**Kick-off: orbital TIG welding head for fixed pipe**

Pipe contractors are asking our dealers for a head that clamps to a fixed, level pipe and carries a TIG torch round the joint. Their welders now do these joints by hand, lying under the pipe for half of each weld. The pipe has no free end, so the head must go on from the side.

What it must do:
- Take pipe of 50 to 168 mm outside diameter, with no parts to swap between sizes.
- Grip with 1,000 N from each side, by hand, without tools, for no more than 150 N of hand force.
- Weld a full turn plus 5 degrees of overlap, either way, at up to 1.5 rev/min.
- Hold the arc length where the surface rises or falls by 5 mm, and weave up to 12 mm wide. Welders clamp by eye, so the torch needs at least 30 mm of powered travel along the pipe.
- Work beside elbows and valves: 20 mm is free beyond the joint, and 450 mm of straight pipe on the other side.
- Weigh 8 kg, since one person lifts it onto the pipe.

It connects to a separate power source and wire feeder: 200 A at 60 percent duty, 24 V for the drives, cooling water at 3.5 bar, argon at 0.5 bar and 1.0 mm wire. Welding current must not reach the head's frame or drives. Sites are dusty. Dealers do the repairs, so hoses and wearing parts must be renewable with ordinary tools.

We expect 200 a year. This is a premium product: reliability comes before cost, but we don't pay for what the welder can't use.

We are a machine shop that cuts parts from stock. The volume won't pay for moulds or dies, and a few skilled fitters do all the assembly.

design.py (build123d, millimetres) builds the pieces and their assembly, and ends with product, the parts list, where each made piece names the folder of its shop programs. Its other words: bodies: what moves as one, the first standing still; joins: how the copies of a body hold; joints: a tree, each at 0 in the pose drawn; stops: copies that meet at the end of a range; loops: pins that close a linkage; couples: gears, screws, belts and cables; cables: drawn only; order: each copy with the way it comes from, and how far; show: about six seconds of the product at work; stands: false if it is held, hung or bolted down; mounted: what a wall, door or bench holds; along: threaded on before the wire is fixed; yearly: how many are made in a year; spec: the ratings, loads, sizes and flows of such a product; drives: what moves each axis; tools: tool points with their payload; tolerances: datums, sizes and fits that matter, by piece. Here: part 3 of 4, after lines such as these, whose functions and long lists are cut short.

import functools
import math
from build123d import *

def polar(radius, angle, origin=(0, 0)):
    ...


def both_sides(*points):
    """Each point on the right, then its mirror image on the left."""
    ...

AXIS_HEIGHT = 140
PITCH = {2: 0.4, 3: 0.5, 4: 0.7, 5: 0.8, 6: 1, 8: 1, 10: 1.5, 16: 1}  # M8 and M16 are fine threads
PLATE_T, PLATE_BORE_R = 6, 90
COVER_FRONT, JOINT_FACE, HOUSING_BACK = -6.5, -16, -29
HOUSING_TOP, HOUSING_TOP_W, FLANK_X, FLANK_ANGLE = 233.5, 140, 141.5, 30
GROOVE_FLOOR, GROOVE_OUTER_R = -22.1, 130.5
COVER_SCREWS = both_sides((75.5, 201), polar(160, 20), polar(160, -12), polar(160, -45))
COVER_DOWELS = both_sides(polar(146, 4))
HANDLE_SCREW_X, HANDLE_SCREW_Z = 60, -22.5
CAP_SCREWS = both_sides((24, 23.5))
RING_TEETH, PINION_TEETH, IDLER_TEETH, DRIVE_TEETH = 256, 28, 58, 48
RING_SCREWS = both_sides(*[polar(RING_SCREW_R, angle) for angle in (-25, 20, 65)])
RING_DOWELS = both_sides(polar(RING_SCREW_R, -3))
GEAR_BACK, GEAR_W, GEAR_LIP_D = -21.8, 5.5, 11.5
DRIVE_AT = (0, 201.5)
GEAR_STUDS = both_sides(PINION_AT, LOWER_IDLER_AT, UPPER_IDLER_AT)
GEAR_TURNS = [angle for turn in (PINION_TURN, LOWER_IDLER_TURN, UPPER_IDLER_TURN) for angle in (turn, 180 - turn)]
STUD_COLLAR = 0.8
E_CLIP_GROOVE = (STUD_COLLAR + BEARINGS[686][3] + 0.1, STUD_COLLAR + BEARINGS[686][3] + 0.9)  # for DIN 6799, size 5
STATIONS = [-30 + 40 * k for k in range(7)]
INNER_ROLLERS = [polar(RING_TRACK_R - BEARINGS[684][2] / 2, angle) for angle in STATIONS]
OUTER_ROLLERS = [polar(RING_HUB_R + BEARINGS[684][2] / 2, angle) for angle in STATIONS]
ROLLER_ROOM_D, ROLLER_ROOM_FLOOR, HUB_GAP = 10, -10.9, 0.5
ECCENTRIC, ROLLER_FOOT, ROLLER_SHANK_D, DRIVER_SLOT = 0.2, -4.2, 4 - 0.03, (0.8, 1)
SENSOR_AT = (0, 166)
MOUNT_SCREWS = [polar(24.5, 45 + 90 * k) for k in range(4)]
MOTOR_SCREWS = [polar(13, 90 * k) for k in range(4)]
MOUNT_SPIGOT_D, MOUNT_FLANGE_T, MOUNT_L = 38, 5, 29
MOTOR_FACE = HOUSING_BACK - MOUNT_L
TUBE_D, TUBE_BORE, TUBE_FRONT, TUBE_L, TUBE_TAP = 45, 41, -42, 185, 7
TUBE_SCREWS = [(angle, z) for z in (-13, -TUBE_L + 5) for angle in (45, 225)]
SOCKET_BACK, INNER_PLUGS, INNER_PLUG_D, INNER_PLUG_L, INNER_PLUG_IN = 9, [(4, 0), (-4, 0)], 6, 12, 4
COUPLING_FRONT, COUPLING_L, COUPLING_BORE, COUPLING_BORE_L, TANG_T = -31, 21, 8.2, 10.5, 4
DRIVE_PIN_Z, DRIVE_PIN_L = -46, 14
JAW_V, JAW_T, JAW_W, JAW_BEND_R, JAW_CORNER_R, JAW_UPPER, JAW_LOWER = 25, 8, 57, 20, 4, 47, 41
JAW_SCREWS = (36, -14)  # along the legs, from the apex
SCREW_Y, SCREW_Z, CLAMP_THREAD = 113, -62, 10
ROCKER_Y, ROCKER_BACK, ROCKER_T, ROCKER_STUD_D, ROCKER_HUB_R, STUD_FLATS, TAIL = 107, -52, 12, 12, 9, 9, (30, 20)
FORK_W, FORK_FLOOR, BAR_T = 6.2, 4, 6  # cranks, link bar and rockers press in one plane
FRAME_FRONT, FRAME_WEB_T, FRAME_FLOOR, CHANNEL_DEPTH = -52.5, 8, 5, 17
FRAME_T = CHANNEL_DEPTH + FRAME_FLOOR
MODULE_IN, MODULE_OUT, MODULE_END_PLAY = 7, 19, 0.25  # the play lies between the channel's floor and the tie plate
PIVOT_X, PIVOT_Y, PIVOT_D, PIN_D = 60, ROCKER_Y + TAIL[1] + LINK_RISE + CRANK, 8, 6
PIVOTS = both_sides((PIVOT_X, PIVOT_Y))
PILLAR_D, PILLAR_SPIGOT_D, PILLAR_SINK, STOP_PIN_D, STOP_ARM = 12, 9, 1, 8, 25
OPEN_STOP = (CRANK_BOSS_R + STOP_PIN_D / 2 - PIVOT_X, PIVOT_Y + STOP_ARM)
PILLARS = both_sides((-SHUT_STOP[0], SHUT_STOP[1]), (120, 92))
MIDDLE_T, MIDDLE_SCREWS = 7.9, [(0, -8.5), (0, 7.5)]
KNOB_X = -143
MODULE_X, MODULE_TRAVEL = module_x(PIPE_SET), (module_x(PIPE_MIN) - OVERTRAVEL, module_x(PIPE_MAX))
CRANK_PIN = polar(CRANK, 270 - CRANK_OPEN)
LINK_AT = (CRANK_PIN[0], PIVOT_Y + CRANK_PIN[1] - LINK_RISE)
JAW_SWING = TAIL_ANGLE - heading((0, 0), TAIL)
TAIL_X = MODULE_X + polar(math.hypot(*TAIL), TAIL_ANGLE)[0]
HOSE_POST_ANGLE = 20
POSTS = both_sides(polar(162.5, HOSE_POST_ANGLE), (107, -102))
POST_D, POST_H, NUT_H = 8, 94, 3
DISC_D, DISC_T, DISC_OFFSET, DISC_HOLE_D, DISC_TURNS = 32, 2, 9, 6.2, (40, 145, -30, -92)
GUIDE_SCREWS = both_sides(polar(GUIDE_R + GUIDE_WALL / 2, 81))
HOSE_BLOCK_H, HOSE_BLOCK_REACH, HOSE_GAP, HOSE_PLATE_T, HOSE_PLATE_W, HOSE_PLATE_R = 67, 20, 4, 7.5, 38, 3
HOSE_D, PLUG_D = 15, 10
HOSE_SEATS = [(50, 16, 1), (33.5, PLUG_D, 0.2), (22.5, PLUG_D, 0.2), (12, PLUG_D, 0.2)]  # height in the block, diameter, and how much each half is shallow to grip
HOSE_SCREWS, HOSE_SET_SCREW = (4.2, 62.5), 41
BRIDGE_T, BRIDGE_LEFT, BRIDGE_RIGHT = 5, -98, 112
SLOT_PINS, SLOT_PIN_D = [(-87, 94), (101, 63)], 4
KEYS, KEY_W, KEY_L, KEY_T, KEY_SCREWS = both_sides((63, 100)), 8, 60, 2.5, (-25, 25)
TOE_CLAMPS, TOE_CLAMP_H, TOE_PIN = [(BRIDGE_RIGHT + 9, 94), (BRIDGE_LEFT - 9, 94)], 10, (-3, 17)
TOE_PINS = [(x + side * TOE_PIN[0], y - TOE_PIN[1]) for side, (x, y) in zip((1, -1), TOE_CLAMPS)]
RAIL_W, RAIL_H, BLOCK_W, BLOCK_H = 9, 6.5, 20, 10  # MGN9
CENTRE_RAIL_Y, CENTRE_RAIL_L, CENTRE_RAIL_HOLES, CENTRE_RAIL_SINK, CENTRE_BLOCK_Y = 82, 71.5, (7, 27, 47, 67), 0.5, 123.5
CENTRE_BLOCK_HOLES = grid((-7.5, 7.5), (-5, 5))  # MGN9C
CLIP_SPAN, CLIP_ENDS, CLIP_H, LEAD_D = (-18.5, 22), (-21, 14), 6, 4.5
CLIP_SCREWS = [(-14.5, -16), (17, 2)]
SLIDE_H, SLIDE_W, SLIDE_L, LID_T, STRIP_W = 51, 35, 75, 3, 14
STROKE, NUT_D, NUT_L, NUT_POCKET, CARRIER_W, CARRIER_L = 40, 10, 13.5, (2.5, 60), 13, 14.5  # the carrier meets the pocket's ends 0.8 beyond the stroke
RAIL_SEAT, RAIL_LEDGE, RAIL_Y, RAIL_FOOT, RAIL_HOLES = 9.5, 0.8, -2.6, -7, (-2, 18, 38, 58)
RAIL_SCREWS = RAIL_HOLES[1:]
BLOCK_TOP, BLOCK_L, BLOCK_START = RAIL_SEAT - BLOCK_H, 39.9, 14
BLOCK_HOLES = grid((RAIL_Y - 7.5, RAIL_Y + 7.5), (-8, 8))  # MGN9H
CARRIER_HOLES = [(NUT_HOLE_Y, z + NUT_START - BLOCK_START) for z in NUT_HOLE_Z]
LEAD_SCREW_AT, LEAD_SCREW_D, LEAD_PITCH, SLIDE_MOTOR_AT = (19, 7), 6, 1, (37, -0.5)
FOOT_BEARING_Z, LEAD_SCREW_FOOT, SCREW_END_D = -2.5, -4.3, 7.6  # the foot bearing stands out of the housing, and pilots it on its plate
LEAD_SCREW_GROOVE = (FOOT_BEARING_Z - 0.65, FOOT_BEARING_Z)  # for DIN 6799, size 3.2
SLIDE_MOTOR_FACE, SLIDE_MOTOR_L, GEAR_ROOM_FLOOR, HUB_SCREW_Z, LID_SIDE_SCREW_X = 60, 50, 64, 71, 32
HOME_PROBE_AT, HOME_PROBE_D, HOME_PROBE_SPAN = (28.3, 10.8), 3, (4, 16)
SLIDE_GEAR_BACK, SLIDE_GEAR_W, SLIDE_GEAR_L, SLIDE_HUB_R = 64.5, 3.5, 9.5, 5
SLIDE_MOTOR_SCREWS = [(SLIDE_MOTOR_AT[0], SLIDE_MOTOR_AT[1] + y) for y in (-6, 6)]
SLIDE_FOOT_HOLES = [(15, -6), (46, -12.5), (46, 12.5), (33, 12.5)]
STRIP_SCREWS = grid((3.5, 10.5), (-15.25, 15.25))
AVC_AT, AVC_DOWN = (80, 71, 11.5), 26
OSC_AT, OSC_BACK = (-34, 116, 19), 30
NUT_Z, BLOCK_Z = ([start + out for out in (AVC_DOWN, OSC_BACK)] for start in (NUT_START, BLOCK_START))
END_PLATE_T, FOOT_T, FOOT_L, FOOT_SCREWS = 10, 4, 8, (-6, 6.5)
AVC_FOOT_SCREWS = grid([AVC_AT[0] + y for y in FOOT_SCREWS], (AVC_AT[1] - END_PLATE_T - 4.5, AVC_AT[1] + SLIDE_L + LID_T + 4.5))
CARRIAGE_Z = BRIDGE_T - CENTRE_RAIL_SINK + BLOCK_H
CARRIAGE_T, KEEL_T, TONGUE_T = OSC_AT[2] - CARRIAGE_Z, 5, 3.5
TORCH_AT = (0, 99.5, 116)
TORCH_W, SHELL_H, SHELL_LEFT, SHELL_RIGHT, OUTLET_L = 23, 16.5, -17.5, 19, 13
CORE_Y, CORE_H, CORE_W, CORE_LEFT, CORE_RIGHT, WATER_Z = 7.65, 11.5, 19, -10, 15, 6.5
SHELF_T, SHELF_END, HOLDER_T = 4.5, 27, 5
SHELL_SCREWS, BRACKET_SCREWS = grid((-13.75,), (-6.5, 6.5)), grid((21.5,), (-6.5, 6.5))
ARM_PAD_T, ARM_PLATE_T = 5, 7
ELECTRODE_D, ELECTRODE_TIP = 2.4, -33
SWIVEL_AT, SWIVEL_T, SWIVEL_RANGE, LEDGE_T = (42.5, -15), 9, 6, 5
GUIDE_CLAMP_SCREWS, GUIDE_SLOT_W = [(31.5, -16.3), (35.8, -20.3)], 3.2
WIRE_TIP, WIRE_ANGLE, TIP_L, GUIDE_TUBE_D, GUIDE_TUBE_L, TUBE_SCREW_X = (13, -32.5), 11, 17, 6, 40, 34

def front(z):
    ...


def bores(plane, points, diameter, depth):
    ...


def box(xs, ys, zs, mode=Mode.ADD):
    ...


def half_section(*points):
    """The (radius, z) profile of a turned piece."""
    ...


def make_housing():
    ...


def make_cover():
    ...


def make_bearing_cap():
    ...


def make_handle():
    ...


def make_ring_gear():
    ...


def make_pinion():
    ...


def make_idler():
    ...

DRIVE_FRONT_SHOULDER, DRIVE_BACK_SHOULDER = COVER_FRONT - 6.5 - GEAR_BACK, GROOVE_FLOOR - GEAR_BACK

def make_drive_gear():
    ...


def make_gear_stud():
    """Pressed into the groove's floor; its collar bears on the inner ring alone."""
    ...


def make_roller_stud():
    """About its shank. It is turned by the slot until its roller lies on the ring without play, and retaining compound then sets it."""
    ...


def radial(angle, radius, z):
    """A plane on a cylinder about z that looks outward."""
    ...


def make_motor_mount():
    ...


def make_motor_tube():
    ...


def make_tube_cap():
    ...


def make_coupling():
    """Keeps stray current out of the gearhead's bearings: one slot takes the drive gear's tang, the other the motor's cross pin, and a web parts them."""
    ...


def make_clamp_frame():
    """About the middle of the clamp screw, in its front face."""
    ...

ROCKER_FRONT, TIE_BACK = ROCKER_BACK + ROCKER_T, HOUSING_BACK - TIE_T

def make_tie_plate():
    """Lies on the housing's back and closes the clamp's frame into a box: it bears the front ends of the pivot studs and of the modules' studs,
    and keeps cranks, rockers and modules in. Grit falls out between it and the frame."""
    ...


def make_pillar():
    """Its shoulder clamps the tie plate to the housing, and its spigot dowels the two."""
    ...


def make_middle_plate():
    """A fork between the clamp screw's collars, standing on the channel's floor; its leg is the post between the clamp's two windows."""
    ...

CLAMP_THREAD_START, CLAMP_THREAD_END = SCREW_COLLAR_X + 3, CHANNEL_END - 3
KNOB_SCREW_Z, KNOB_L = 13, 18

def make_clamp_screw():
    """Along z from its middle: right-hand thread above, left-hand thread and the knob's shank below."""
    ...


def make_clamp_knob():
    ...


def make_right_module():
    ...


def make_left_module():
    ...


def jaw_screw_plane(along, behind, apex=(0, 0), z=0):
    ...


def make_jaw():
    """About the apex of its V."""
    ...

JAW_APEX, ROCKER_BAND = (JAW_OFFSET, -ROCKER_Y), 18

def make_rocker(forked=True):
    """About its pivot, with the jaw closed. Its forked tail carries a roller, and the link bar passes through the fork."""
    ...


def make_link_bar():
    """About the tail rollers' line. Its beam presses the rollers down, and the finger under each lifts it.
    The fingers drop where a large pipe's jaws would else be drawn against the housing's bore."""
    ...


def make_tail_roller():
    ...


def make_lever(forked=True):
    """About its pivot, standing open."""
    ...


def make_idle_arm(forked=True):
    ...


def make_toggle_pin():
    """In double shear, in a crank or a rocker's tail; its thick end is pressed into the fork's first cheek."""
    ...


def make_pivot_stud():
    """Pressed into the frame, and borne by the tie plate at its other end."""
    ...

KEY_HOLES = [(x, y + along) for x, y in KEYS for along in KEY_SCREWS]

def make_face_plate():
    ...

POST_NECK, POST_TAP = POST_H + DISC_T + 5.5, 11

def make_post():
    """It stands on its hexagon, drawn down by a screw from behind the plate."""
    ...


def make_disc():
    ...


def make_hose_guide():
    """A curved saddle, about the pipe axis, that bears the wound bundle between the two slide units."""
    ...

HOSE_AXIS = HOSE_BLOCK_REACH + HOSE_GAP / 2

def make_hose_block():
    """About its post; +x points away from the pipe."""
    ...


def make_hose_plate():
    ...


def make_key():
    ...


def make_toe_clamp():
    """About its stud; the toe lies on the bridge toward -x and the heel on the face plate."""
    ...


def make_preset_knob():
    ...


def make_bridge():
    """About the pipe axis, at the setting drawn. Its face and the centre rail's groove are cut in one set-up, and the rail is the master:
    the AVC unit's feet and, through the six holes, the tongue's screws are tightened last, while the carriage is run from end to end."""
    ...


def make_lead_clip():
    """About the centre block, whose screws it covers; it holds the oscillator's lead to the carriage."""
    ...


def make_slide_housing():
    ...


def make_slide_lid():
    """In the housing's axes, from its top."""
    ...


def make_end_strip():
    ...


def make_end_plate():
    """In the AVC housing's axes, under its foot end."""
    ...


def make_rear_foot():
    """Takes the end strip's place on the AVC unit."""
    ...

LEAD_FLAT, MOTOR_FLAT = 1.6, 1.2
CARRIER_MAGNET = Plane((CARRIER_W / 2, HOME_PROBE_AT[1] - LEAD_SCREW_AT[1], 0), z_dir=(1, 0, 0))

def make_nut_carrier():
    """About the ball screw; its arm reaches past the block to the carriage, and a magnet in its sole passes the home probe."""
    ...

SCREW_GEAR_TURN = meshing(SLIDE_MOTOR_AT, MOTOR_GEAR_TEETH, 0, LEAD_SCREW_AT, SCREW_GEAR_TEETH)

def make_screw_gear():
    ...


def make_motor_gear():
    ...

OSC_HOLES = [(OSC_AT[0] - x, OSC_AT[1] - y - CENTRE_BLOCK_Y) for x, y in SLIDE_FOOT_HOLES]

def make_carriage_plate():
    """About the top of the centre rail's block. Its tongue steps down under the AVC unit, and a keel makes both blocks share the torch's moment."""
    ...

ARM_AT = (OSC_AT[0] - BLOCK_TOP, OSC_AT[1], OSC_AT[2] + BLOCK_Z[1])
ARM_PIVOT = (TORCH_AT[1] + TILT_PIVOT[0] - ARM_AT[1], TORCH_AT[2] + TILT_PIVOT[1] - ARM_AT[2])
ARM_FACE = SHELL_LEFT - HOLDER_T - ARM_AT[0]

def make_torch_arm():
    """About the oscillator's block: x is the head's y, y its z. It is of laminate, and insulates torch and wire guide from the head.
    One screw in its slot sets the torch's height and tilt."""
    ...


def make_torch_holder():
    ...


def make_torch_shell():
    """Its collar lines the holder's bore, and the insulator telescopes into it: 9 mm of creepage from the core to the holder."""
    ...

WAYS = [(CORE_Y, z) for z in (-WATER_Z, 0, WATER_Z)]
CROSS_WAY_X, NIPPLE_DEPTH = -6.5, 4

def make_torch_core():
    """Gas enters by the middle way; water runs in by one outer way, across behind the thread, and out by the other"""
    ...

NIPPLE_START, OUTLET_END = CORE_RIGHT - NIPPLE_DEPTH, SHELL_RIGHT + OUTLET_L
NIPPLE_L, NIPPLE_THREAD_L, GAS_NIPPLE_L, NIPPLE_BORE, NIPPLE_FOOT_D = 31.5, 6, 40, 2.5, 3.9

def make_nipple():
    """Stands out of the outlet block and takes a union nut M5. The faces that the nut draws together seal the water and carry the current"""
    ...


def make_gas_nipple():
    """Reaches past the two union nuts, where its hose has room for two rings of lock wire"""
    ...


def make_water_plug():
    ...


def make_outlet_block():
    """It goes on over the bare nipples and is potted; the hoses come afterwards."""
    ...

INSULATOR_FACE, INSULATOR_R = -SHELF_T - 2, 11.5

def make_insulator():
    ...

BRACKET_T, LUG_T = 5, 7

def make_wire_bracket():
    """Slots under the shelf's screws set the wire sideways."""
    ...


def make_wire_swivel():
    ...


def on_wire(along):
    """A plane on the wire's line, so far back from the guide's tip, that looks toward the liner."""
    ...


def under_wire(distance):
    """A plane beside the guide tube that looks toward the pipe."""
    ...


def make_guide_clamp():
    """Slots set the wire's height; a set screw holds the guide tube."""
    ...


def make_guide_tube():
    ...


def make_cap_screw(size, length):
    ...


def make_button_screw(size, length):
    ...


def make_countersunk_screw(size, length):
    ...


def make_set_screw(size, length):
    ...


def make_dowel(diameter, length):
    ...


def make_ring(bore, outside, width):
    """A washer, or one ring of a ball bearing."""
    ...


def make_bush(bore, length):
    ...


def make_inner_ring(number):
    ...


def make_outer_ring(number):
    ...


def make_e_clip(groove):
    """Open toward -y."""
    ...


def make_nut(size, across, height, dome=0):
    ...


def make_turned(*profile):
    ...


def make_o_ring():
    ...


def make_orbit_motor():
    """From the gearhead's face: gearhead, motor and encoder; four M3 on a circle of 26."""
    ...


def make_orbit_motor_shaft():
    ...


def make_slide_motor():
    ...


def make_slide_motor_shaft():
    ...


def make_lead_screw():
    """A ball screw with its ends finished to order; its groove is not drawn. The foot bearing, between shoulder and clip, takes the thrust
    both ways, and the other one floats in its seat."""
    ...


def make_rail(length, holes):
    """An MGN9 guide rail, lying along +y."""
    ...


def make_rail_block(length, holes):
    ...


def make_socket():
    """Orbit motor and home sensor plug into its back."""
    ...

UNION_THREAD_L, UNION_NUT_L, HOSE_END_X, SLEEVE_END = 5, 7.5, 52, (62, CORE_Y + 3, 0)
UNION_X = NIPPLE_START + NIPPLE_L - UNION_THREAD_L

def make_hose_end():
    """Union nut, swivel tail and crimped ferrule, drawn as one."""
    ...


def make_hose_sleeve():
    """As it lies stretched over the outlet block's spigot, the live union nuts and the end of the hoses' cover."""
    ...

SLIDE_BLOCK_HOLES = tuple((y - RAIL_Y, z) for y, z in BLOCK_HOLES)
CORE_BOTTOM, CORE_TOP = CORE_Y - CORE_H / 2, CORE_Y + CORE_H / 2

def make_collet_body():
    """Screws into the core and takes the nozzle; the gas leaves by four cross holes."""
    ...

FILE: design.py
@functools.cache
def make_back_cap():
    with BuildPart() as cap:
        revolve(half_section((1.5, CORE_TOP - 4), (4, CORE_TOP - 4), (4, CORE_TOP + 0.3), (4.95, CORE_TOP + 0.3), (4.95, CORE_TOP + 0.9), (4.15, CORE_TOP + 0.9),
                             (4.15, CORE_TOP + 2.3), (4.95, CORE_TOP + 2.3), (4.95, SHELL_H + 1), (9, SHELL_H + 1), (9, 27), (7.5, 28.5), (0, 28.5), (0, 25), (1.5, 25)))
        bores(front(29), [polar(11, 30 + 60 * k) for k in range(6)], 7, 29 - SHELL_H - 1)
    return cap.part


@functools.cache
def make_collet():
    """Its slit jaws are drawn shut on the electrode when the back cap pushes it into the collet body."""
    bore = ELECTRODE_D / 2 - 0.02
    with BuildPart() as collet:
        revolve(half_section((bore, -16), (1.95, -16), (1.95, CORE_TOP - 4.8), (2.9, CORE_TOP - 4.8), (2.9, CORE_TOP - 4), (bore + 0.1, CORE_TOP - 4),
                             (bore + 0.1, -10), (bore, -10)))
        box((-0.25, 0.25), (-3, 3), (-16, -2), Mode.SUBTRACT)
    return collet.part


ELECTRODE = ((0, ELECTRODE_TIP), (0.15, ELECTRODE_TIP), (ELECTRODE_D / 2, ELECTRODE_TIP + 4), (ELECTRODE_D / 2, ELECTRODE_TIP + 50), (0, ELECTRODE_TIP + 50))
NOZZLE = ((5.5, -27), (7.3, -27), (7.8, -26.5), (8, -23.5), (10.2, -17.5), (10.2, INSULATOR_FACE), (5, INSULATOR_FACE), (5, -11.5),
          (7.5, -11.5), (7.5, -17.5), (5.5, -23.5))
WIRE_TIP_SHAPE = ((0.6, 0), (1.1, 0), (2.8, 9), (2.8, TIP_L), (2, TIP_L), (2, TIP_L + 5), (0.6, TIP_L + 5))
LINER_BARB = ((3.4, 7), (3.4, 10), (3.8, 10), (3.8, 11), (3, 11))  # the boot sits over it
LINER_NUT = ((3, 0), (4.5, 0), (4.5, 7), *LINER_BARB, (3, 7), (1.6, 7), (1.6, 5.1), (3, 5.1))
LINER_BOOT = (*LINER_BARB[::-1], (4.3, 7), (4.3, 25), (3.4, 26), (3, 26))
PLUG = ((0, -20), (PLUG_D / 2, -20), (PLUG_D / 2, 23), (3.2, 27), (0, 27))
LINER_SLEEVE = ((3.2, -19), (PLUG_D / 2, -19), (PLUG_D / 2, 19), (4.2, 20), (4.2, 27), (3.2, 27))  # the liner slides through it as the torch moves
SENSOR = ((0, 0), (2.5, 0), (2.5, -27), (1.8, -27), (1.8, -30), (0, -30))
INNER_PLUG = ((0, 0), (INNER_PLUG_D / 2, 0), (INNER_PLUG_D / 2, INNER_PLUG_L - 2), (2, INNER_PLUG_L), (0, INNER_PLUG_L))
HOME_PROBE = ((0, HOME_PROBE_SPAN[0]), *[(HOME_PROBE_D / 2, z) for z in HOME_PROBE_SPAN], (0, HOME_PROBE_SPAN[1]))
GAS_HOSE_END = ((1.98, 0), (3, 0), (3, 6), (1.5, 6), (1.5, 5), (1.98, 5))
SLIDE_MAGNET = ((0, 0), (1.5, 0), (1.5, 1), (0, 1))
MAGNET = ((0, 0), (2, 0), (2, 2), (0, 2))

# ---- Where things stand

HEAD = Pos(0, 0, AXIS_HEIGHT) * Rot(90, 0, 0)
FROM_BACK, TO_X, TO_Y = Rot(180, 0, 0), Rot(0, 90, 0), Rot(-90, 0, 0)
DRIVE = HEAD * Pos(*DRIVE_AT, 0)
TUBE = DRIVE * Pos(0, 0, TUBE_FRONT)
CLAMP_AXIS = HEAD * Pos(0, SCREW_Y, SCREW_Z)
KNOB = CLAMP_AXIS * TO_X * Pos(0, 0, KNOB_X)
CLAMP_PLANE = ROCKER_BACK + ROCKER_T / 2
ROCKERS = [HEAD * Pos(0, ROCKER_Y, CLAMP_PLANE) * Rot(0, turn, 0) * Pos(MODULE_X, 0, 0) * Rot(0, 0, JAW_SWING) for turn in (0, 180)]
CRANK_PINS = [(x + CRANK_PIN[0], y + CRANK_PIN[1]) for x, y in PIVOTS]
TAILS = both_sides((TAIL_X, LINK_AT[1]))
ROLLERS = [HEAD * Pos(*centre, z) * Rot(0, 0, angle + 90) * turn
           for centres, z, turn in ((INNER_ROLLERS, GROOVE_FLOOR, Location()), (OUTER_ROLLERS, ROLLER_ROOM_FLOOR, FROM_BACK)) for angle, centre in zip(STATIONS, centres)]
HOSE_CLAMP = HEAD * Pos(*POSTS[0], NUT_H) * Rot(0, 0, HOSE_POST_ANGLE)
AVC = HEAD * Plane(AVC_AT, x_dir=(0, 0, 1), z_dir=(0, 1, 0)).location
OSC = HEAD * Pos(*OSC_AT) * Rot(0, 0, 180)
SLIDES = [AVC, OSC]
ON_RAIL_SEAT = Plane((RAIL_SEAT, RAIL_Y, 0), x_dir=(0, -1, 0), z_dir=(-1, 0, 0)).location
CENTRE_RAIL = HEAD * Pos(0, CENTRE_RAIL_Y, BRIDGE_T - CENTRE_RAIL_SINK)
CARRIAGE = HEAD * Pos(0, CENTRE_BLOCK_Y, CARRIAGE_Z)
CLIP = CARRIAGE * Pos(0, 0, CARRIAGE_T)
ARM = HEAD * Pos(*ARM_AT) * Plane.YZ.location
TORCH = HEAD * Pos(*TORCH_AT)
TORCH_AXIS = TORCH * TO_Y
LINER_END = TORCH * on_wire(TIP_L + GUIDE_TUBE_L - 5).location


def at(frame, points, z, turn=Location()):
    return [frame * Pos(x, y, z) * turn for x, y in points]


def spot(frame, x=0, y=0, z=0):
    return [round(v, 3) for v in (frame * Pos(x, y, z)).position]


def way(frame, x, y, z):
    return [round(b - a, 4) for a, b in zip(frame.position, (frame * Pos(x, y, z)).position)]


if __name__ == "__main__":
    assembly = Compound(children=[
        HEAD * make_housing(),  # Housing-1
        HEAD * make_cover(),  # Cover-1
        *[place * make_cap_screw(5, 12) for place in at(HEAD, COVER_SCREWS, COVER_FRONT - 5.4)],  # Cover screw
        *[place * make_dowel(4, 20) for place in at(HEAD, COVER_DOWELS, COVER_FRONT - 20.5)],  # Cover dowel
        DRIVE * Pos(0, 0, COVER_FRONT) * make_bearing_cap(),  # Bearing cap-1
        *[place * make_button_screw(4, 10) for place in at(DRIVE, CAP_SCREWS, COVER_FRONT + 3)],  # Cap screw
        HEAD * Pos(0, HOUSING_TOP, HOUSING_BACK) * make_handle(),  # Handle-1
        *[place * make_cap_screw(5, 20) for place in at(HEAD, both_sides((HANDLE_SCREW_X, HOUSING_TOP + 12)), HANDLE_SCREW_Z, TO_Y)],  # Handle screw
        HEAD * make_ring_gear(),  # Ring gear-1
        *[place * Pos(ECCENTRIC, 0) * make_roller_stud() for place in ROLLERS],  # Roller stud
        *[place * Pos(0, 0, STUD_COLLAR) * make_inner_ring(684) for place in ROLLERS],  # Roller inner ring
        *[place * Pos(0, 0, STUD_COLLAR) * make_outer_ring(684) for place in ROLLERS],  # Roller outer ring
        *[place * make_gear_stud() for place in at(HEAD, GEAR_STUDS, GROOVE_FLOOR)],  # Gear stud
        *[place * make_inner_ring(686) for place in at(HEAD, GEAR_STUDS, GROOVE_FLOOR + STUD_COLLAR)],  # Gear bearing inner ring
        *[place * make_outer_ring(686) for place in at(HEAD, GEAR_STUDS, GROOVE_FLOOR + STUD_COLLAR)],  # Gear bearing outer ring
        *[place * Rot(0, 0, turn) * make_pinion() for place, turn in zip(at(HEAD, GEAR_STUDS[:2], GEAR_BACK), GEAR_TURNS[:2])],  # Pinion
        *[place * Rot(0, 0, turn) * make_idler() for place, turn in zip(at(HEAD, GEAR_STUDS[2:], GEAR_BACK), GEAR_TURNS[2:])],  # Idler
        *[place * make_e_clip(5) for place in at(HEAD, GEAR_STUDS, GROOVE_FLOOR + E_CLIP_GROOVE[0])],  # Gear clip
        DRIVE * Pos(0, 0, GEAR_BACK) * make_drive_gear(),  # Drive gear-1
        *[DRIVE * Pos(0, 0, GEAR_BACK + z) * make_inner_ring(688) for z in (DRIVE_BACK_SHOULDER - 5, DRIVE_FRONT_SHOULDER)],  # Drive bearing inner ring
        *[DRIVE * Pos(0, 0, GEAR_BACK + z) * make_outer_ring(688) for z in (DRIVE_BACK_SHOULDER - 5, DRIVE_FRONT_SHOULDER)],  # Drive bearing outer ring
        HEAD * Pos(*SENSOR_AT, COVER_FRONT - 0.5) * make_turned(*SENSOR),  # Home sensor-1
        HEAD * Pos(*SENSOR_AT, HOUSING_BACK) * FROM_BACK * make_nut(5, 8, 2.7),  # Sensor nut-1
        DRIVE * Pos(0, 0, HOUSING_BACK) * make_motor_mount(),  # Motor mount-1
        *[place * make_cap_screw(4, 10) for place in at(DRIVE, MOUNT_SCREWS, HOUSING_BACK - MOUNT_FLANGE_T, FROM_BACK)],  # Mount screw
        DRIVE * Pos(0, 0, MOTOR_FACE) * make_orbit_motor(),  # Orbit motor-1
        DRIVE * Pos(0, 0, MOTOR_FACE) * make_orbit_motor_shaft(),  # Orbit motor shaft-1
        *[place * make_cap_screw(3, 10) for place in at(DRIVE, MOTOR_SCREWS, MOTOR_FACE + 6)],  # Motor screw
        DRIVE * Pos(0, -DRIVE_PIN_L / 2, DRIVE_PIN_Z) * TO_Y * make_dowel(3, DRIVE_PIN_L),  # Drive pin-1
        DRIVE * Pos(0, 0, COUPLING_FRONT) * make_coupling(),  # Coupling-1
        TUBE * make_motor_tube(),  # Motor tube-1
        TUBE * Pos(0, 0, -TUBE_L) * make_tube_cap(),  # Tube cap-1
        *[TUBE * radial(angle, TUBE_D / 2, z).location * make_button_screw(3, 8) for angle, z in TUBE_SCREWS],  # Tube screw
        TUBE * Pos(0, 0, -TUBE_L) * make_socket(),  # Socket-1
        *[place * make_turned(*INNER_PLUG) for place in at(TUBE, INNER_PLUGS, SOCKET_BACK - INNER_PLUG_IN - TUBE_L)],  # Inner plug
        HEAD * make_tie_plate(),  # Tie plate-1
        *[place * make_pillar() for place in at(HEAD, PILLARS, FRAME_FRONT - PILLAR_SINK)],  # Pillar
        *[place * make_countersunk_screw(5, 16) for place in at(HEAD, PILLARS, GROOVE_FLOOR)],  # Pillar screw
        HEAD * Pos(0, SCREW_Y, FRAME_FRONT) * make_clamp_frame(),  # Clamp frame-1
        *[place * make_cap_screw(5, 16) for place in at(HEAD, PILLARS, FRAME_FRONT - FRAME_WEB_T, FROM_BACK)],  # Frame screw
        HEAD * Pos(0, SCREW_Y, FRAME_FRONT - CHANNEL_DEPTH) * make_middle_plate(),  # Middle plate-1
        *[place * make_cap_screw(3, 10) for place in at(HEAD * Pos(0, SCREW_Y), MIDDLE_SCREWS, FRAME_FRONT - FRAME_T, FROM_BACK)],  # Middle plate screw
        CLAMP_AXIS * TO_X * make_clamp_screw(),  # Clamp screw-1
        KNOB * make_clamp_knob(),  # Clamp knob-1
        KNOB * radial(0, 3.3 + 5, KNOB_SCREW_Z).location * make_set_screw(4, 5),  # Knob set screw-1
        CLAMP_AXIS * Pos(MODULE_X, 0, 0) * make_right_module(),  # Right module-1
        CLAMP_AXIS * Pos(-MODULE_X, 0, 0) * make_left_module(),  # Left module-1
        *[place * make_rocker() for place in ROCKERS],  # Rocker
        *[place * Pos(*JAW_APEX) * make_jaw() for place in ROCKERS],  # Jaw
        *[place * jaw_screw_plane(along, JAW_T + ROCKER_BAND, JAW_APEX).location * make_cap_screw(5, 25) for place in ROCKERS for along in JAW_SCREWS],  # Jaw screw
        *[place * make_toggle_pin() for place in at(HEAD, CRANK_PINS, ROCKER_BACK) + at(ROCKERS[0], [TAIL], -ROCKER_T / 2) + at(ROCKERS[1], [TAIL], -ROCKER_T / 2)],  # Toggle pin
        *[place * make_tail_roller() for place in at(HEAD, TAILS, CLAMP_PLANE - BAR_T / 2)],  # Tail roller
        *[place * make_bush(PIN_D, BAR_T) for place in at(HEAD, CRANK_PINS + TAILS, CLAMP_PLANE - BAR_T / 2)],  # Pin bush
        HEAD * Pos(*LINK_AT, CLAMP_PLANE) * make_link_bar(),  # Link bar-1
        HEAD * Pos(*PIVOTS[0], ROCKER_BACK) * make_idle_arm(),  # Idle arm-1
        HEAD * Pos(*PIVOTS[1], ROCKER_BACK) * make_lever(),  # Lever-1
        *[place * make_pivot_stud() for place in at(HEAD, PIVOTS, FRAME_FRONT)],  # Pivot stud
        *[place * make_bush(PIVOT_D, ROCKER_T) for place in at(HEAD, PIVOTS, ROCKER_BACK)],  # Pivot bush
        *[place * make_ring(8.4, 16, 0.5) for place in at(HEAD, PIVOTS, ROCKER_FRONT)],  # Wave washer
        HEAD * Pos(*OPEN_STOP, FRAME_FRONT - FRAME_WEB_T) * make_dowel(STOP_PIN_D, 20),  # Stop pin-1

        HEAD * make_face_plate(),  # Face plate-1
        *[place * make_button_screw(5, 8) for place in at(HEAD, RING_SCREWS, -3)],  # Ring screw
        *[place * make_dowel(5, 10) for place in at(HEAD, RING_DOWELS, -10.2)],  # Ring dowel
        HEAD * Pos(*SENSOR_AT, -PLATE_T) * make_turned(*MAGNET),  # Home magnet-1
        *[place * make_post() for place in at(HEAD, POSTS, 0)],  # Post
        *[place * make_countersunk_screw(5, 16) for place in at(HEAD, POSTS, -PLATE_T, FROM_BACK)],  # Post screw
        *[place * make_nut(6, 10, NUT_H) for place in at(HEAD, POSTS, POST_H - NUT_H)],  # Disc nut
        *[place * Rot(0, 0, turn) * Pos(DISC_OFFSET, 0) * make_disc() for place, turn in zip(at(HEAD, POSTS, POST_H), DISC_TURNS)],  # Disc
        *[place * make_nut(6, 10, 4.8, 12) for place in at(HEAD, POSTS, POST_H + DISC_T)],  # Dome nut
        HEAD * make_hose_guide(),  # Hose guide-1
        *[place * make_countersunk_screw(4, 16) for place in at(HEAD, GUIDE_SCREWS, -PLATE_T, FROM_BACK)],  # Hose guide screw
        HOSE_CLAMP * make_hose_block(),  # Hose block-1
        HOSE_CLAMP * make_hose_plate(),  # Hose plate-1
        *[HOSE_CLAMP * Pos(HOSE_BLOCK_REACH + HOSE_GAP + HOSE_PLATE_T - 3.2, 0, z) * TO_X * make_cap_screw(3, 16) for z in HOSE_SCREWS],  # Hose plate screw
        HOSE_CLAMP * Pos(POST_D / 2 + 12, 0, HOSE_SET_SCREW) * TO_X * make_set_screw(4, 12),  # Hose block set screw-1
        HOSE_CLAMP * Pos(HOSE_AXIS, 0, HOSE_SEATS[1][0]) * TO_Y * make_turned(*LINER_SLEEVE),  # Liner sleeve-1
        *[HOSE_CLAMP * Pos(HOSE_AXIS, 0, z) * TO_Y * make_turned(*PLUG) for z, *_ in HOSE_SEATS[2:]],  # Lead plug
        *[place * make_key() for place in at(HEAD, KEYS, 0)],  # Key
        *[place * make_countersunk_screw(3, 8) for place in at(HEAD, KEY_HOLES, KEY_T)],  # Key screw
        *[place * make_dowel(SLOT_PIN_D, 10) for place in at(HEAD, SLOT_PINS, 0.5 - PLATE_T)],  # Slot pin
        *[place * make_dowel(SLOT_PIN_D, 10) for place in at(HEAD, TOE_PINS, 0.5 - PLATE_T)],  # Toe pin
        *[place * Rot(0, 0, turn) * make_toe_clamp() for place, turn in zip(at(HEAD, TOE_CLAMPS, 0), (0, 180))],  # Toe clamp
        *[place * make_preset_knob() for place in at(HEAD, TOE_CLAMPS, TOE_CLAMP_H)],  # Preset knob
        *[place * make_set_screw(6, 25) for place in at(HEAD, TOE_CLAMPS, 25 - PLATE_T)],  # Knob stud
        HEAD * make_bridge(),  # Bridge-1
        CENTRE_RAIL * make_rail(CENTRE_RAIL_L, CENTRE_RAIL_HOLES),  # Centre rail-1
        CARRIAGE * Pos(0, 0, -BLOCK_H) * make_rail_block(29, tuple(CENTRE_BLOCK_HOLES)),  # Centre block-1
        *[CENTRE_RAIL * Pos(0, y, 3) * make_cap_screw(3, 6) for y in CENTRE_RAIL_HOLES],  # Centre rail screw
        CARRIAGE * make_carriage_plate(),  # Carriage plate-1
        *[place * make_button_screw(3, 6) for place in at(CARRIAGE, CENTRE_BLOCK_HOLES, TONGUE_T)],  # Centre block screw
        *[place * make_countersunk_screw(3, 16) for place in at(CARRIAGE, OSC_HOLES, -KEEL_T, FROM_BACK)],  # Oscillator screw
        CLIP * make_lead_clip(),  # Lead clip-1
        *[place * make_cap_screw(3, 10) for place in at(CLIP, CLIP_SCREWS, CLIP_H)],  # Clip screw
        AVC * make_end_plate(),  # End plate-1
        *[place * make_cap_screw(3, 12) for place in at(AVC, SLIDE_FOOT_HOLES, 4 - END_PLATE_T, FROM_BACK)],  # End plate screw
        AVC * Pos(0, 0, SLIDE_L) * make_rear_foot(),  # Rear foot-1
        *[place * make_cap_screw(3, 8) for place in at(HEAD, AVC_FOOT_SCREWS, BRIDGE_T + FOOT_T)],  # Foot screw
        OSC * Pos(0, 0, SLIDE_L) * make_end_strip(),  # End strip-1
        *[unit * make_slide_housing() for unit in SLIDES],  # Slide housing
        *[unit * Pos(0, 0, SLIDE_L) * make_slide_lid() for unit in SLIDES],  # Slide lid
        *[place * make_cap_screw(2, 8) for unit in SLIDES for place in at(unit, STRIP_SCREWS, SLIDE_L + LID_T)],  # Strip screw
        *[unit * Pos(SLIDE_H, SLIDE_MOTOR_AT[1], HUB_SCREW_Z) * TO_X * make_button_screw(3, 8) for unit in SLIDES],  # Lid top screw
        *[unit * Pos(LID_SIDE_SCREW_X, SLIDE_W / 2, HUB_SCREW_Z) * TO_Y * make_button_screw(3, 8) for unit in SLIDES],  # Lid side screw
        *[unit * ON_RAIL_SEAT * Pos(0, RAIL_FOOT) * make_rail(SLIDE_L - RAIL_FOOT, tuple(z - RAIL_FOOT for z in RAIL_HOLES)) for unit in SLIDES],  # Slide rail
        *[unit * ON_RAIL_SEAT * Pos(0, z) * make_rail_block(BLOCK_L, SLIDE_BLOCK_HOLES) for unit, z in zip(SLIDES, BLOCK_Z)],  # Slide block
        *[unit * ON_RAIL_SEAT * Pos(0, z, 3) * make_cap_screw(3, 8) for unit in SLIDES for z in RAIL_SCREWS],  # Slide rail screw
        *[unit * Pos(BLOCK_TOP - TONGUE_T, y, centre + z) * Rot(0, -90, 0) * make_button_screw(3, 6) for unit, centre in zip(SLIDES, BLOCK_Z) for y, z in BLOCK_HOLES],  # Carriage screw
        *[unit * Pos(BLOCK_TOP - TONGUE_T, y, centre + z) * Rot(0, -90, 0) * make_cap_screw(2, 8) for unit, centre in zip(SLIDES, BLOCK_Z) for y, z in CARRIER_HOLES],  # Carrier screw
        *[unit * Pos(*LEAD_SCREW_AT) * make_lead_screw() for unit in SLIDES],  # Lead screw
        *[unit * Pos(*LEAD_SCREW_AT, LEAD_SCREW_GROOVE[0]) * make_e_clip(3.2) for unit in SLIDES],  # Screw clip
        *[unit * Pos(*HOME_PROBE_AT) * make_turned(*HOME_PROBE) for unit in SLIDES],  # Home probe
        *[unit * Pos(*LEAD_SCREW_AT, z + CARRIER_L / 2 - NUT_L) * make_ring(LEAD_SCREW_D + 0.1, NUT_D, NUT_L) for unit, z in zip(SLIDES, NUT_Z)],  # Lead nut
        *[unit * Pos(*LEAD_SCREW_AT, z) * make_nut_carrier() for unit, z in zip(SLIDES, NUT_Z)],  # Nut carrier
        *[unit * Pos(*LEAD_SCREW_AT, z) * CARRIER_MAGNET.offset(-1).location * make_turned(*SLIDE_MAGNET) for unit, z in zip(SLIDES, NUT_Z)],  # Slide magnet
        *[unit * Pos(*LEAD_SCREW_AT, FOOT_BEARING_Z) * make_inner_ring(684) for unit in SLIDES],  # Screw bearing inner ring
        *[unit * Pos(*LEAD_SCREW_AT, FOOT_BEARING_Z) * make_outer_ring(684) for unit in SLIDES],  # Screw bearing outer ring
        *[unit * Pos(*LEAD_SCREW_AT, NUT_POCKET[1]) * make_inner_ring(695) for unit in SLIDES],  # Floating bearing inner ring
        *[unit * Pos(*LEAD_SCREW_AT, NUT_POCKET[1]) * make_outer_ring(695) for unit in SLIDES],  # Floating bearing outer ring
        *[unit * Pos(*LEAD_SCREW_AT, SLIDE_GEAR_BACK) * Rot(0, 0, SCREW_GEAR_TURN) * make_screw_gear() for unit in SLIDES],  # Screw gear
        *[unit * Pos(*LEAD_SCREW_AT) * radial(90, LEAD_FLAT + 4, HUB_SCREW_Z).location * make_set_screw(3, 4) for unit in SLIDES],  # Screw gear set screw
        *[unit * Pos(*SLIDE_MOTOR_AT, SLIDE_MOTOR_FACE) * make_slide_motor() for unit in SLIDES],  # Slide motor
        *[unit * Pos(*SLIDE_MOTOR_AT, SLIDE_MOTOR_FACE) * make_slide_motor_shaft() for unit in SLIDES],  # Slide motor shaft
        *[place * make_cap_screw(2, 5) for unit in SLIDES for place in at(unit, SLIDE_MOTOR_SCREWS, GEAR_ROOM_FLOOR - 2)],  # Slide motor screw
        *[unit * Pos(*SLIDE_MOTOR_AT, SLIDE_GEAR_BACK) * make_motor_gear() for unit in SLIDES],  # Motor gear
        *[unit * Pos(*SLIDE_MOTOR_AT) * radial(0, MOTOR_FLAT + 4, HUB_SCREW_Z).location * make_set_screw(3, 4) for unit in SLIDES],  # Motor gear set screw
        ARM * make_torch_arm(),  # Torch arm-1
        ARM * Pos(*ARM_PIVOT, ARM_FACE - ARM_PLATE_T) * FROM_BACK * make_ring(4.3, 9, 0.8),  # Tilt washer-1
        ARM * Pos(*ARM_PIVOT, ARM_FACE - ARM_PLATE_T - 0.8) * FROM_BACK * make_button_screw(4, 12),  # Tilt screw-1
        TORCH * make_torch_holder(),  # Torch holder-1
        TORCH * make_torch_shell(),  # Torch shell-1
        *[place * make_cap_screw(3, 12) for place in at(TORCH_AXIS, SHELL_SCREWS, -SHELF_T, FROM_BACK)],  # Shell screw
        TORCH * make_torch_core(),  # Torch core-1
        *[TORCH * Pos(NIPPLE_START, y, z) * TO_X * make_nipple() for y, z in WAYS[::2]],  # Nipple
        TORCH * Pos(NIPPLE_START, *WAYS[1]) * TO_X * make_gas_nipple(),  # Gas nipple-1
        TORCH * Pos(CROSS_WAY_X, CORE_Y, CORE_W / 2) * make_water_plug(),  # Water plug-1
        TORCH * make_outlet_block(),  # Outlet block-1
        TORCH * Pos(UNION_X, *WAYS[0]) * TO_X * make_hose_end(),  # Water hose end-1
        TORCH * Pos(UNION_X, *WAYS[2]) * TO_X * make_hose_end(),  # Power cable end-1
        TORCH * Pos(HOSE_END_X - 6, *WAYS[1]) * TO_X * make_turned(*GAS_HOSE_END),  # Gas hose end-1
        TORCH * make_hose_sleeve(),  # Hose sleeve-1
        TORCH_AXIS * make_insulator(),  # Insulator-1
        TORCH_AXIS * make_collet_body(),  # Collet body-1
        TORCH_AXIS * make_collet(),  # Collet-1
        TORCH_AXIS * make_turned(*ELECTRODE),  # Electrode-1
        TORCH_AXIS * make_back_cap(),  # Back cap-1
        TORCH_AXIS * Pos(0, 0, CORE_TOP + 1.6) * make_o_ring(),  # Cap O-ring-1
        TORCH_AXIS * make_turned(*NOZZLE),  # Nozzle-1
        TORCH * make_wire_bracket(),  # Wire bracket-1
        *[place * make_button_screw(3, 8) for place in at(TORCH_AXIS, BRACKET_SCREWS, -SHELF_T - BRACKET_T, FROM_BACK)],  # Bracket screw
        TORCH * make_wire_swivel(),  # Wire swivel-1
        TORCH * Pos(*SWIVEL_AT, SWIVEL_T - 1) * make_cap_screw(3, 14),  # Swivel screw-1
        TORCH * make_guide_clamp(),  # Guide clamp-1
        *[place * make_cap_screw(3, 8) for place in at(TORCH, GUIDE_CLAMP_SCREWS, SWIVEL_T)],  # Guide clamp screw
        TORCH * under_wire(GUIDE_TUBE_D / 2 + 4).location * make_set_screw(3, 4),  # Tube set screw-1
        TORCH * on_wire(TIP_L).location * make_guide_tube(),  # Guide tube-1
        TORCH * on_wire(0).location * make_turned(*WIRE_TIP_SHAPE),  # Wire tip-1
        LINER_END * make_turned(*LINER_NUT),  # Liner nut-1
        LINER_END * make_turned(*LINER_BOOT),  # Liner boot-1
    ])


def copies(name, *numbers):
    return [f"{name}-{number}" for number in numbers]


def every(name, count=1):
    return copies(name, *range(1, count + 1))


def ones(*names):
    return [f"{name}-1" for name in names]


def made(name, material, finish, **more):
    return {name: {"folder": name.lower().replace(" ", "_"), "material": material, "finish": finish, **more}}


def standard(size, *names, finish="stainless steel"):
    return {name: {"bought": size, "finish": finish} for name in names}


def thread(male, size, start, end, pitch=None):
    return {"male": male, "d": size, "pitch": pitch or PITCH[size], "from": list(start), "to": list(end)}


def axial(male, size, start, end, pitch=None, centre=(0, 0)):
    return thread(male, size, (*centre, start), (*centre, end), pitch)


ALU, HARD_ALU, BRONZE, BRASS = "aluminium 6061-T6", "aluminium 7075-T6", "phosphor bronze", "brass C360"
GEAR_STEEL, PIN_STEEL, TURNED_STAINLESS, STAINLESS = "case-hardening steel 16MnCr5", "alloy steel 42CrMo4", "stainless steel 303", "stainless steel 304"
# 42CrMo4 is bought quenched and tempered to 28 HRC, and is not hardened again.
# The ring gear is hard anodised, with threads and dowel holes masked; its sizes are those after anodising.
LAMINATE = "phenolic laminate"
GREY, PALE, BLACK = "#989391 anodised aluminium", "#cfc7bf anodised aluminium", "#2b2b2d anodised aluminium"
ORBIT_MOTOR = "DC motor 24 V 20 W with 32 mm gearhead 531:1 and encoder, 3 N m at 9.6 rpm"
SLIDE_MOTOR = "DC motor 24 V 10 W with 16 mm gearhead 9:1 and encoder, 0.06 N m at 1160 rpm"
BALL_SCREW = "ball screw 6 x 1 with preloaded sleeve nut and wipers, ends finished to order"
LINER = "wire liner end for 1.0 wire, with union nut M6 and boot"

PIECES = {
    **made("Housing", ALU, GREY), **made("Cover", ALU, "#a29fa0 anodised aluminium"), **made("Bearing cap", ALU, GREY), **made("Handle", ALU, BLACK),
    **made("Ring gear", HARD_ALU, "#6f6a62 anodised aluminium"), **made("Roller stud", PIN_STEEL, "blackened steel"), **made("Gear stud", PIN_STEEL, "blackened steel"),
    **made("Pinion", GEAR_STEEL, "steel"), **made("Idler", GEAR_STEEL, "steel"), **made("Drive gear", GEAR_STEEL, "steel"),
    **made("Motor mount", ALU, GREY), **made("Motor tube", ALU, GREY), **made("Coupling", LAMINATE, "#8a5a30 plastic"),
    **made("Tube cap", ALU, GREY, threads=[axial(False, 16, -3, 9)]),
    **made("Pillar", ALU, PALE), **made("Clamp frame", HARD_ALU, PALE), **made("Tie plate", HARD_ALU, PALE), **made("Middle plate", HARD_ALU, PALE),
    **made("Clamp screw", TURNED_STAINLESS, "stainless steel",
           threads=[axial(True, CLAMP_THREAD, side * CLAMP_THREAD_START, side * CLAMP_THREAD_END) for side in (1, -1)]),
    **made("Clamp knob", ALU, "#85837f anodised aluminium"),
    **made("Right module", BRONZE, "bronze", threads=[thread(False, CLAMP_THREAD, (-MODULE_IN, 0, 0), (MODULE_OUT, 0, 0))]),
    **made("Left module", BRONZE, "bronze", threads=[thread(False, CLAMP_THREAD, (MODULE_IN, 0, 0), (-MODULE_OUT, 0, 0))]),
    **made("Rocker", HARD_ALU, PALE), **made("Jaw", STAINLESS, "stainless steel"), **made("Toggle pin", PIN_STEEL, "blackened steel"),
    **made("Tail roller", GEAR_STEEL, "blackened steel"), **made("Link bar", GEAR_STEEL, "blackened steel"),
    **made("Idle arm", HARD_ALU, PALE), **made("Lever", HARD_ALU, PALE), **made("Pivot stud", PIN_STEEL, "blackened steel"),
    **made("Face plate", ALU, GREY),
    **made("Post", TURNED_STAINLESS, "stainless steel", threads=[axial(True, 6, POST_H - NUT_H - 1, POST_NECK)]),
    **made("Disc", ALU, "aluminium"), **made("Hose guide", ALU, GREY), **made("Hose block", ALU, GREY), **made("Hose plate", ALU, GREY),
    **made("Key", HARD_ALU, GREY), **made("Toe clamp", BRASS, "brass"), **made("Preset knob", ALU, "#a5a3a3 anodised aluminium"),
    **made("Bridge", ALU, GREY), **made("Lead clip", ALU, BLACK), **made("Carriage plate", ALU, GREY),
    **made("End plate", ALU, GREY), **made("Rear foot", ALU, GREY), **made("End strip", ALU, "#aaa39d anodised aluminium"),
    **made("Slide housing", ALU, BLACK), **made("Slide lid", ALU, BLACK),
    **made("Nut carrier", HARD_ALU, GREY),
    **made("Screw gear", BRASS, "brass"), **made("Motor gear", BRASS, "brass"),
    **made("Torch arm", LAMINATE, "#2b2b2d plastic"), **made("Torch holder", BRASS, "nickel"), **made("Torch shell", LAMINATE, "#353537 plastic"),
    **made("Torch core", "copper", "copper", threads=[thread(False, 8, (0, CORE_BOTTOM, 0), (0, CORE_TOP, 0))]),
    **made("Nipple", BRASS, "brass", threads=[axial(True, 5, NIPPLE_L - NIPPLE_THREAD_L, NIPPLE_L)]), **made("Gas nipple", BRASS, "brass"),
    **made("Water plug", BRASS, "brass"),
    **made("Outlet block", LAMINATE, "#d2b48f plastic"), **made("Insulator", "PTFE", "white plastic"),
    **made("Wire bracket", BRASS, "brass"), **made("Wire swivel", BRASS, "brass"), **made("Guide clamp", BRASS, "nickel"),
    **made("Guide tube", TURNED_STAINLESS, "stainless steel", threads=[axial(False, 4, 0, 6.5), axial(True, 6, GUIDE_TUBE_L - 6, GUIDE_TUBE_L)]),
    **standard("ISO4762 M5x12", "Cover screw"), **standard("ISO4762 M5x16", "Frame screw"), **standard("ISO4762 M5x20", "Handle screw"),
    **standard("ISO4762 M5x25", "Jaw screw"), **standard("ISO4762 M4x10", "Mount screw"), **standard("ISO4762 M3x16", "Hose plate screw"),
    **standard("ISO4762 M3x6", "Centre rail screw"), **standard("ISO4762 M3x8", "Foot screw", "Guide clamp screw", "Slide rail screw"),
    **standard("ISO4762 M3x10", "Motor screw", "Clip screw", "Middle plate screw"), **standard("ISO4762 M3x12", "End plate screw", "Shell screw"),
    **standard("ISO4762 M3x14", "Swivel screw"), **standard("ISO4762 M2x5", "Slide motor screw"),
    **standard("ISO4762 M2x8", "Strip screw", "Carrier screw"), **standard("ISO7380 M3x6", "Carriage screw", "Centre block screw"),
    **standard("ISO7380 M5x8", "Ring screw"), **standard("ISO7380 M4x10", "Cap screw"), **standard("ISO7380 M4x12", "Tilt screw"),
    **standard("ISO7380 M3x8", "Tube screw", "Lid top screw", "Lid side screw", "Bracket screw"),
    **standard("ISO10642 M5x16", "Pillar screw", "Post screw"), **standard("ISO10642 M4x16", "Hose guide screw"),
    **standard("ISO10642 M3x8", "Key screw"), **standard("ISO10642 M3x16", "Oscillator screw"),
    **standard("ISO4026 M6x25", "Knob stud"), **standard("ISO4026 M4x5", "Knob set screw"), **standard("ISO4026 M4x12", "Hose block set screw"),
    **standard("ISO4026 M3x4", "Screw gear set screw", "Motor gear set screw", "Tube set screw"),
    **standard("ISO2338 3x14", "Drive pin"), **standard("ISO2338 4x10", "Slot pin", "Toe pin"), **standard("ISO2338 4x20", "Cover dowel"),
    **standard("ISO2338 5x10", "Ring dowel"), **standard("ISO2338 8x20", "Stop pin"),
    **standard("ISO4035 M5", "Sensor nut"), **standard("ISO4035 M6", "Disc nut"), **standard("DIN1587 M6", "Dome nut"),
    **standard("ISO7089 M4", "Tilt washer"), **standard("DIN137 M8", "Wave washer"),
    **standard("DIN6799 3.2", "Screw clip"), **standard("DIN6799 5", "Gear clip"),
    **standard("BEARING 684", "Roller inner ring", "Roller outer ring", "Screw bearing inner ring", "Screw bearing outer ring", finish="steel"),
    **standard("BEARING 686", "Gear bearing inner ring", "Gear bearing outer ring", finish="steel"),
    **standard("BEARING 688", "Drive bearing inner ring", "Drive bearing outer ring", finish="steel"),
    **standard("BEARING 695", "Floating bearing inner ring", "Floating bearing outer ring", finish="steel"),
    **standard("MAGNET 4x2", "Home magnet", finish="nickel"), **standard("MAGNET 3x1", "Slide magnet", finish="nickel"),
    **standard("ORING 8x1", "Cap O-ring", finish="black rubber"),
    "Orbit motor": {"bought": ORBIT_MOTOR, "finish": "steel", "grams": 400, "threads": [axial(False, 3, 0, -5.5, centre=hole) for hole in MOTOR_SCREWS]},
    "Orbit motor shaft": {"bought": ORBIT_MOTOR, "finish": "steel", "grams": 10},
    "Slide motor": {"bought": SLIDE_MOTOR, "finish": "steel", "grams": 52,
                    "threads": [axial(False, 2, 0, -4, centre=(0, y - SLIDE_MOTOR_AT[1])) for _, y in SLIDE_MOTOR_SCREWS]},
    "Slide motor shaft": {"bought": SLIDE_MOTOR, "finish": "steel", "grams": 1},
    "Centre rail": {"bought": "linear guide MGN9C", "finish": "steel", "grams": 27},
    "Centre block": {"bought": "linear guide MGN9C", "finish": "steel", "grams": 16, "threads": [axial(False, 3, 10, 7, centre=hole) for hole in CENTRE_BLOCK_HOLES]},
    "Slide rail": {"bought": "linear guide MGN9H", "finish": "steel", "grams": 31},
    "Slide block": {"bought": "linear guide MGN9H", "finish": "steel", "grams": 26, "threads": [axial(False, 3, 10, 7, centre=hole) for hole in SLIDE_BLOCK_HOLES]},
    "Lead screw": {"bought": BALL_SCREW, "finish": "steel", "grams": 14},
    "Lead nut": {"bought": BALL_SCREW, "finish": "steel", "grams": 6},
    "Pivot bush": {"bought": "PTFE-lined steel bush 8 x 10 x 12, ISO 3547", "material": "steel", "finish": "steel", "grams": 2.4},
    "Pin bush": {"bought": "PTFE-lined steel bush 6 x 8 x 6, ISO 3547", "material": "steel", "finish": "steel", "grams": 0.9},
    "Home probe": {"bought": "Hall switch 3 x 12, side sensing, 5 V 5 mA", "finish": "black plastic", "grams": 0.5},
    "Home sensor": {"bought": "Hall proximity sensor M5 x 30, 5 to 24 V 10 mA", "finish": "stainless steel", "grams": 6, "threads": [axial(True, 5, 0, -27)]},
    "Socket": {"bought": "keyed circular socket M16 x 1, 12 poles, 5 A", "finish": "nickel", "grams": 18, "threads": [axial(True, 16, -3, 9)]},
    "Inner plug": {"bought": "keyed push-in plug, 6 poles, 2 A", "material": "plastic", "finish": "black plastic", "grams": 1},
    "Power cable end": {"bought": "water-cooled power cable 250 A, its 6 mm2 braid brazed into a tail with union nut M5", "material": "brass", "finish": "brass",
                        "grams": 3, "threads": [axial(False, 5, 0, UNION_THREAD_L)]},
    "Water hose end": {"bought": "water hose 3 x 6 with crimped tail and union nut M5", "material": "brass", "finish": "brass", "grams": 3,
                       "threads": [axial(False, 5, 0, UNION_THREAD_L)]},
    "Gas hose end": {"bought": "gas hose 3 x 5, bound with two rings of stainless lock wire 0.5", "material": "EPDM rubber", "finish": "black rubber", "grams": 0.5},
    "Hose sleeve": {"bought": "silicone sleeve 15 x 1, 30 long", "material": "silicone rubber", "finish": "#e9dcc0 rubber", "grams": 2},
    "Lead plug": {"bought": "overmoulded keyed in-line plug M8, 8 poles, 1.5 A", "material": "rubber", "finish": "black rubber", "grams": 8},
    "Liner sleeve": {"bought": "rubber sleeve 6.4 x 10 with PTFE bore", "material": "rubber", "finish": "#9c2a2a rubber", "grams": 3},
    "Liner nut": {"bought": LINER, "finish": "copper", "grams": 2, "threads": [axial(False, 6, 0, 5.1)]},
    "Liner boot": {"bought": LINER, "finish": "#48484a plastic", "grams": 1},
    "Wire tip": {"bought": "wire guide tip M4 for 1.0 wire", "material": "brass", "finish": "brass", "grams": 3, "threads": [axial(True, 4, TIP_L, TIP_L + 5)]},
    "Collet body": {"bought": "TIG collet body 2.4", "material": "copper", "finish": "copper", "grams": 8,
                    "threads": [axial(True, 8, CORE_BOTTOM, CORE_BOTTOM + 4), axial(True, 10, -12, INSULATOR_FACE, 1)]},
    "Collet": {"bought": "TIG collet 2.4", "material": "copper", "finish": "copper", "grams": 2, "flexible": True},
    "Electrode": {"bought": "tungsten electrode 2.4 x 50", "material": "tungsten", "finish": "steel"},
    "Back cap": {"bought": "TIG back cap, short", "finish": "black plastic", "grams": 6, "threads": [axial(True, 8, CORE_TOP - 4, CORE_TOP + 0.3)]},
    "Nozzle": {"bought": "TIG alumina gas nozzle no. 7", "material": "ceramic", "finish": "#d490b8 ceramic", "grams": 14,
               "threads": [axial(False, 10, -11.5, INSULATOR_FACE, 1)]},
}


def slide_housing_copies(unit):
    """What stands still in slide unit 1 (AVC) or 2 (oscillator)."""
    names = ("Slide housing", "Slide lid", "Lid top screw", "Lid side screw", "Slide rail", "Slide motor", "Home probe", "Screw bearing outer ring",
             "Floating bearing outer ring")
    return [*[f"{name}-{unit}" for name in names], *of_unit("Strip screw", 4, unit), *of_unit("Slide rail screw", 3, unit), *of_unit("Slide motor screw", 2, unit)]


def of_unit(name, count, unit):
    return copies(name, *range(count * (unit - 1) + 1, count * unit + 1))


def slide_carriage_copies(unit):
    return [*[f"{name}-{unit}" for name in ("Slide block", "Lead nut", "Nut carrier", "Slide magnet")], *tongue_screws(unit)]


def tongue_screws(unit):
    return of_unit("Carriage screw", 4, unit) + of_unit("Carrier screw", 2, unit)


SIDES = {"right": 1, "left": 2}
UNITS = {"avc": 1, "oscillation": 2}
TRAIN = (("pinion", "Pinion", 0, PINION_TEETH), ("lower idler", "Idler", 0, IDLER_TEETH), ("upper idler", "Idler", 2, IDLER_TEETH))
GEARS = {f"{side} {name}": (f"{piece}-{first + k}", 2 * rank + k, teeth) for side, k in SIDES.items() for rank, (name, piece, first, teeth) in enumerate(TRAIN)}
TORCH_COPIES = [*ones("Torch holder", "Tilt screw", "Tilt washer", "Torch shell", "Torch core", "Water plug", "Outlet block", "Insulator",
                      "Collet body", "Collet", "Electrode", "Back cap", "Cap O-ring", "Nozzle", "Wire bracket", "Swivel screw",
                      "Gas nipple", "Water hose end", "Power cable end", "Gas hose end", "Hose sleeve"),
                *every("Shell screw", 2), *every("Nipple", 2), *every("Bracket screw", 2)]

BODIES = {
    "frame": ["Housing-1"],
    "rotor": [*ones("Ring gear", "Face plate", "Home magnet", "Hose guide", "Hose block", "Hose plate", "Hose block set screw", "Liner sleeve"),
              *every("Ring screw", 6), *[copy for name in ("Post", "Post screw", "Disc nut", "Disc", "Dome nut", "Key screw") for copy in every(name, 4)],
              *[copy for name in ("Ring dowel", "Hose guide screw", "Hose plate screw", "Lead plug", "Key", "Slot pin", "Toe pin", "Toe clamp",
                                  "Preset knob", "Knob stud") for copy in every(name, 2)]],
    **{name: [gear, f"Gear bearing outer ring-{stud}"] for name, (gear, stud, _) in GEARS.items()},
    "drive gear": [*ones("Drive gear", "Coupling", "Orbit motor shaft", "Drive pin"), *every("Drive bearing inner ring", 2)],
    **{f"roller {k}": [f"Roller outer ring-{k}"] for k in range(1, len(ROLLERS) + 1)},
    "bridge": [*ones("Bridge", "Centre rail", "End plate", "Rear foot"), *every("Centre rail screw", 4), *every("End plate screw", 4),
               *every("Foot screw", 4), *slide_housing_copies(1)],
    "avc carriage": [*ones("Carriage plate", "Centre block", "End strip", "Lead clip"), *every("Clip screw", 2), *every("Centre block screw", 4),
                     *every("Oscillator screw", 4), *slide_carriage_copies(1), *slide_housing_copies(2)],
    "oscillation carriage": ["Torch arm-1", *slide_carriage_copies(2)],
    **{f"{name} screw": [f"{piece}-{k}" for piece in ("Lead screw", "Screw clip", "Screw gear", "Screw gear set screw", "Screw bearing inner ring",
                                                      "Floating bearing inner ring")]
       for name, k in UNITS.items()},
    **{f"{name} motor": [f"Slide motor shaft-{k}", f"Motor gear-{k}", f"Motor gear set screw-{k}"] for name, k in UNITS.items()},
    "torch": TORCH_COPIES,
    "wire guide": [*ones("Wire swivel", "Guide clamp", "Tube set screw", "Guide tube", "Wire tip", "Liner nut", "Liner boot"), *every("Guide clamp screw", 2)],
    "clamp screw": ones("Clamp screw", "Clamp knob", "Knob set screw"),
    **{f"{side} module": [f"{side.capitalize()} module-1"] for side in SIDES},
    **{f"{side} jaw": [f"Rocker-{k}", f"Jaw-{k}", f"Toggle pin-{k + 2}", *of_unit("Jaw screw", 2, k)] for side, k in SIDES.items()},
    **{f"{side} tail roller": [f"Tail roller-{k}", f"Pin bush-{k + 2}"] for side, k in SIDES.items()},
    "lever": ["Lever-1", "Toggle pin-2", "Pivot bush-2"],
    "idle arm": ["Idle arm-1", "Toggle pin-1", "Pivot bush-1"],
    "link bar": ["Link bar-1", *every("Pin bush", 2)],
}

RIGHT, LEFT, UP, DOWN, FRONT, BACK = [way(HEAD, *v) for v in ((1, 0, 0), (-1, 0, 0), (0, 1, 0), (0, -1, 0), (0, 0, 1), (0, 0, -1))]
MODULE_RANGE = [x - MODULE_X for x in MODULE_TRAVEL]
KNOB_RANGE = [360 * x / PITCH[CLAMP_THREAD] for x in MODULE_RANGE]


def joint(kind, name, on, moves, point, axis, limits=None, **more):
    return {"name": name, "type": kind, "on": on, "moves": moves, "at": point, "axis": axis, **({"range": limits} if limits else {}), **more}
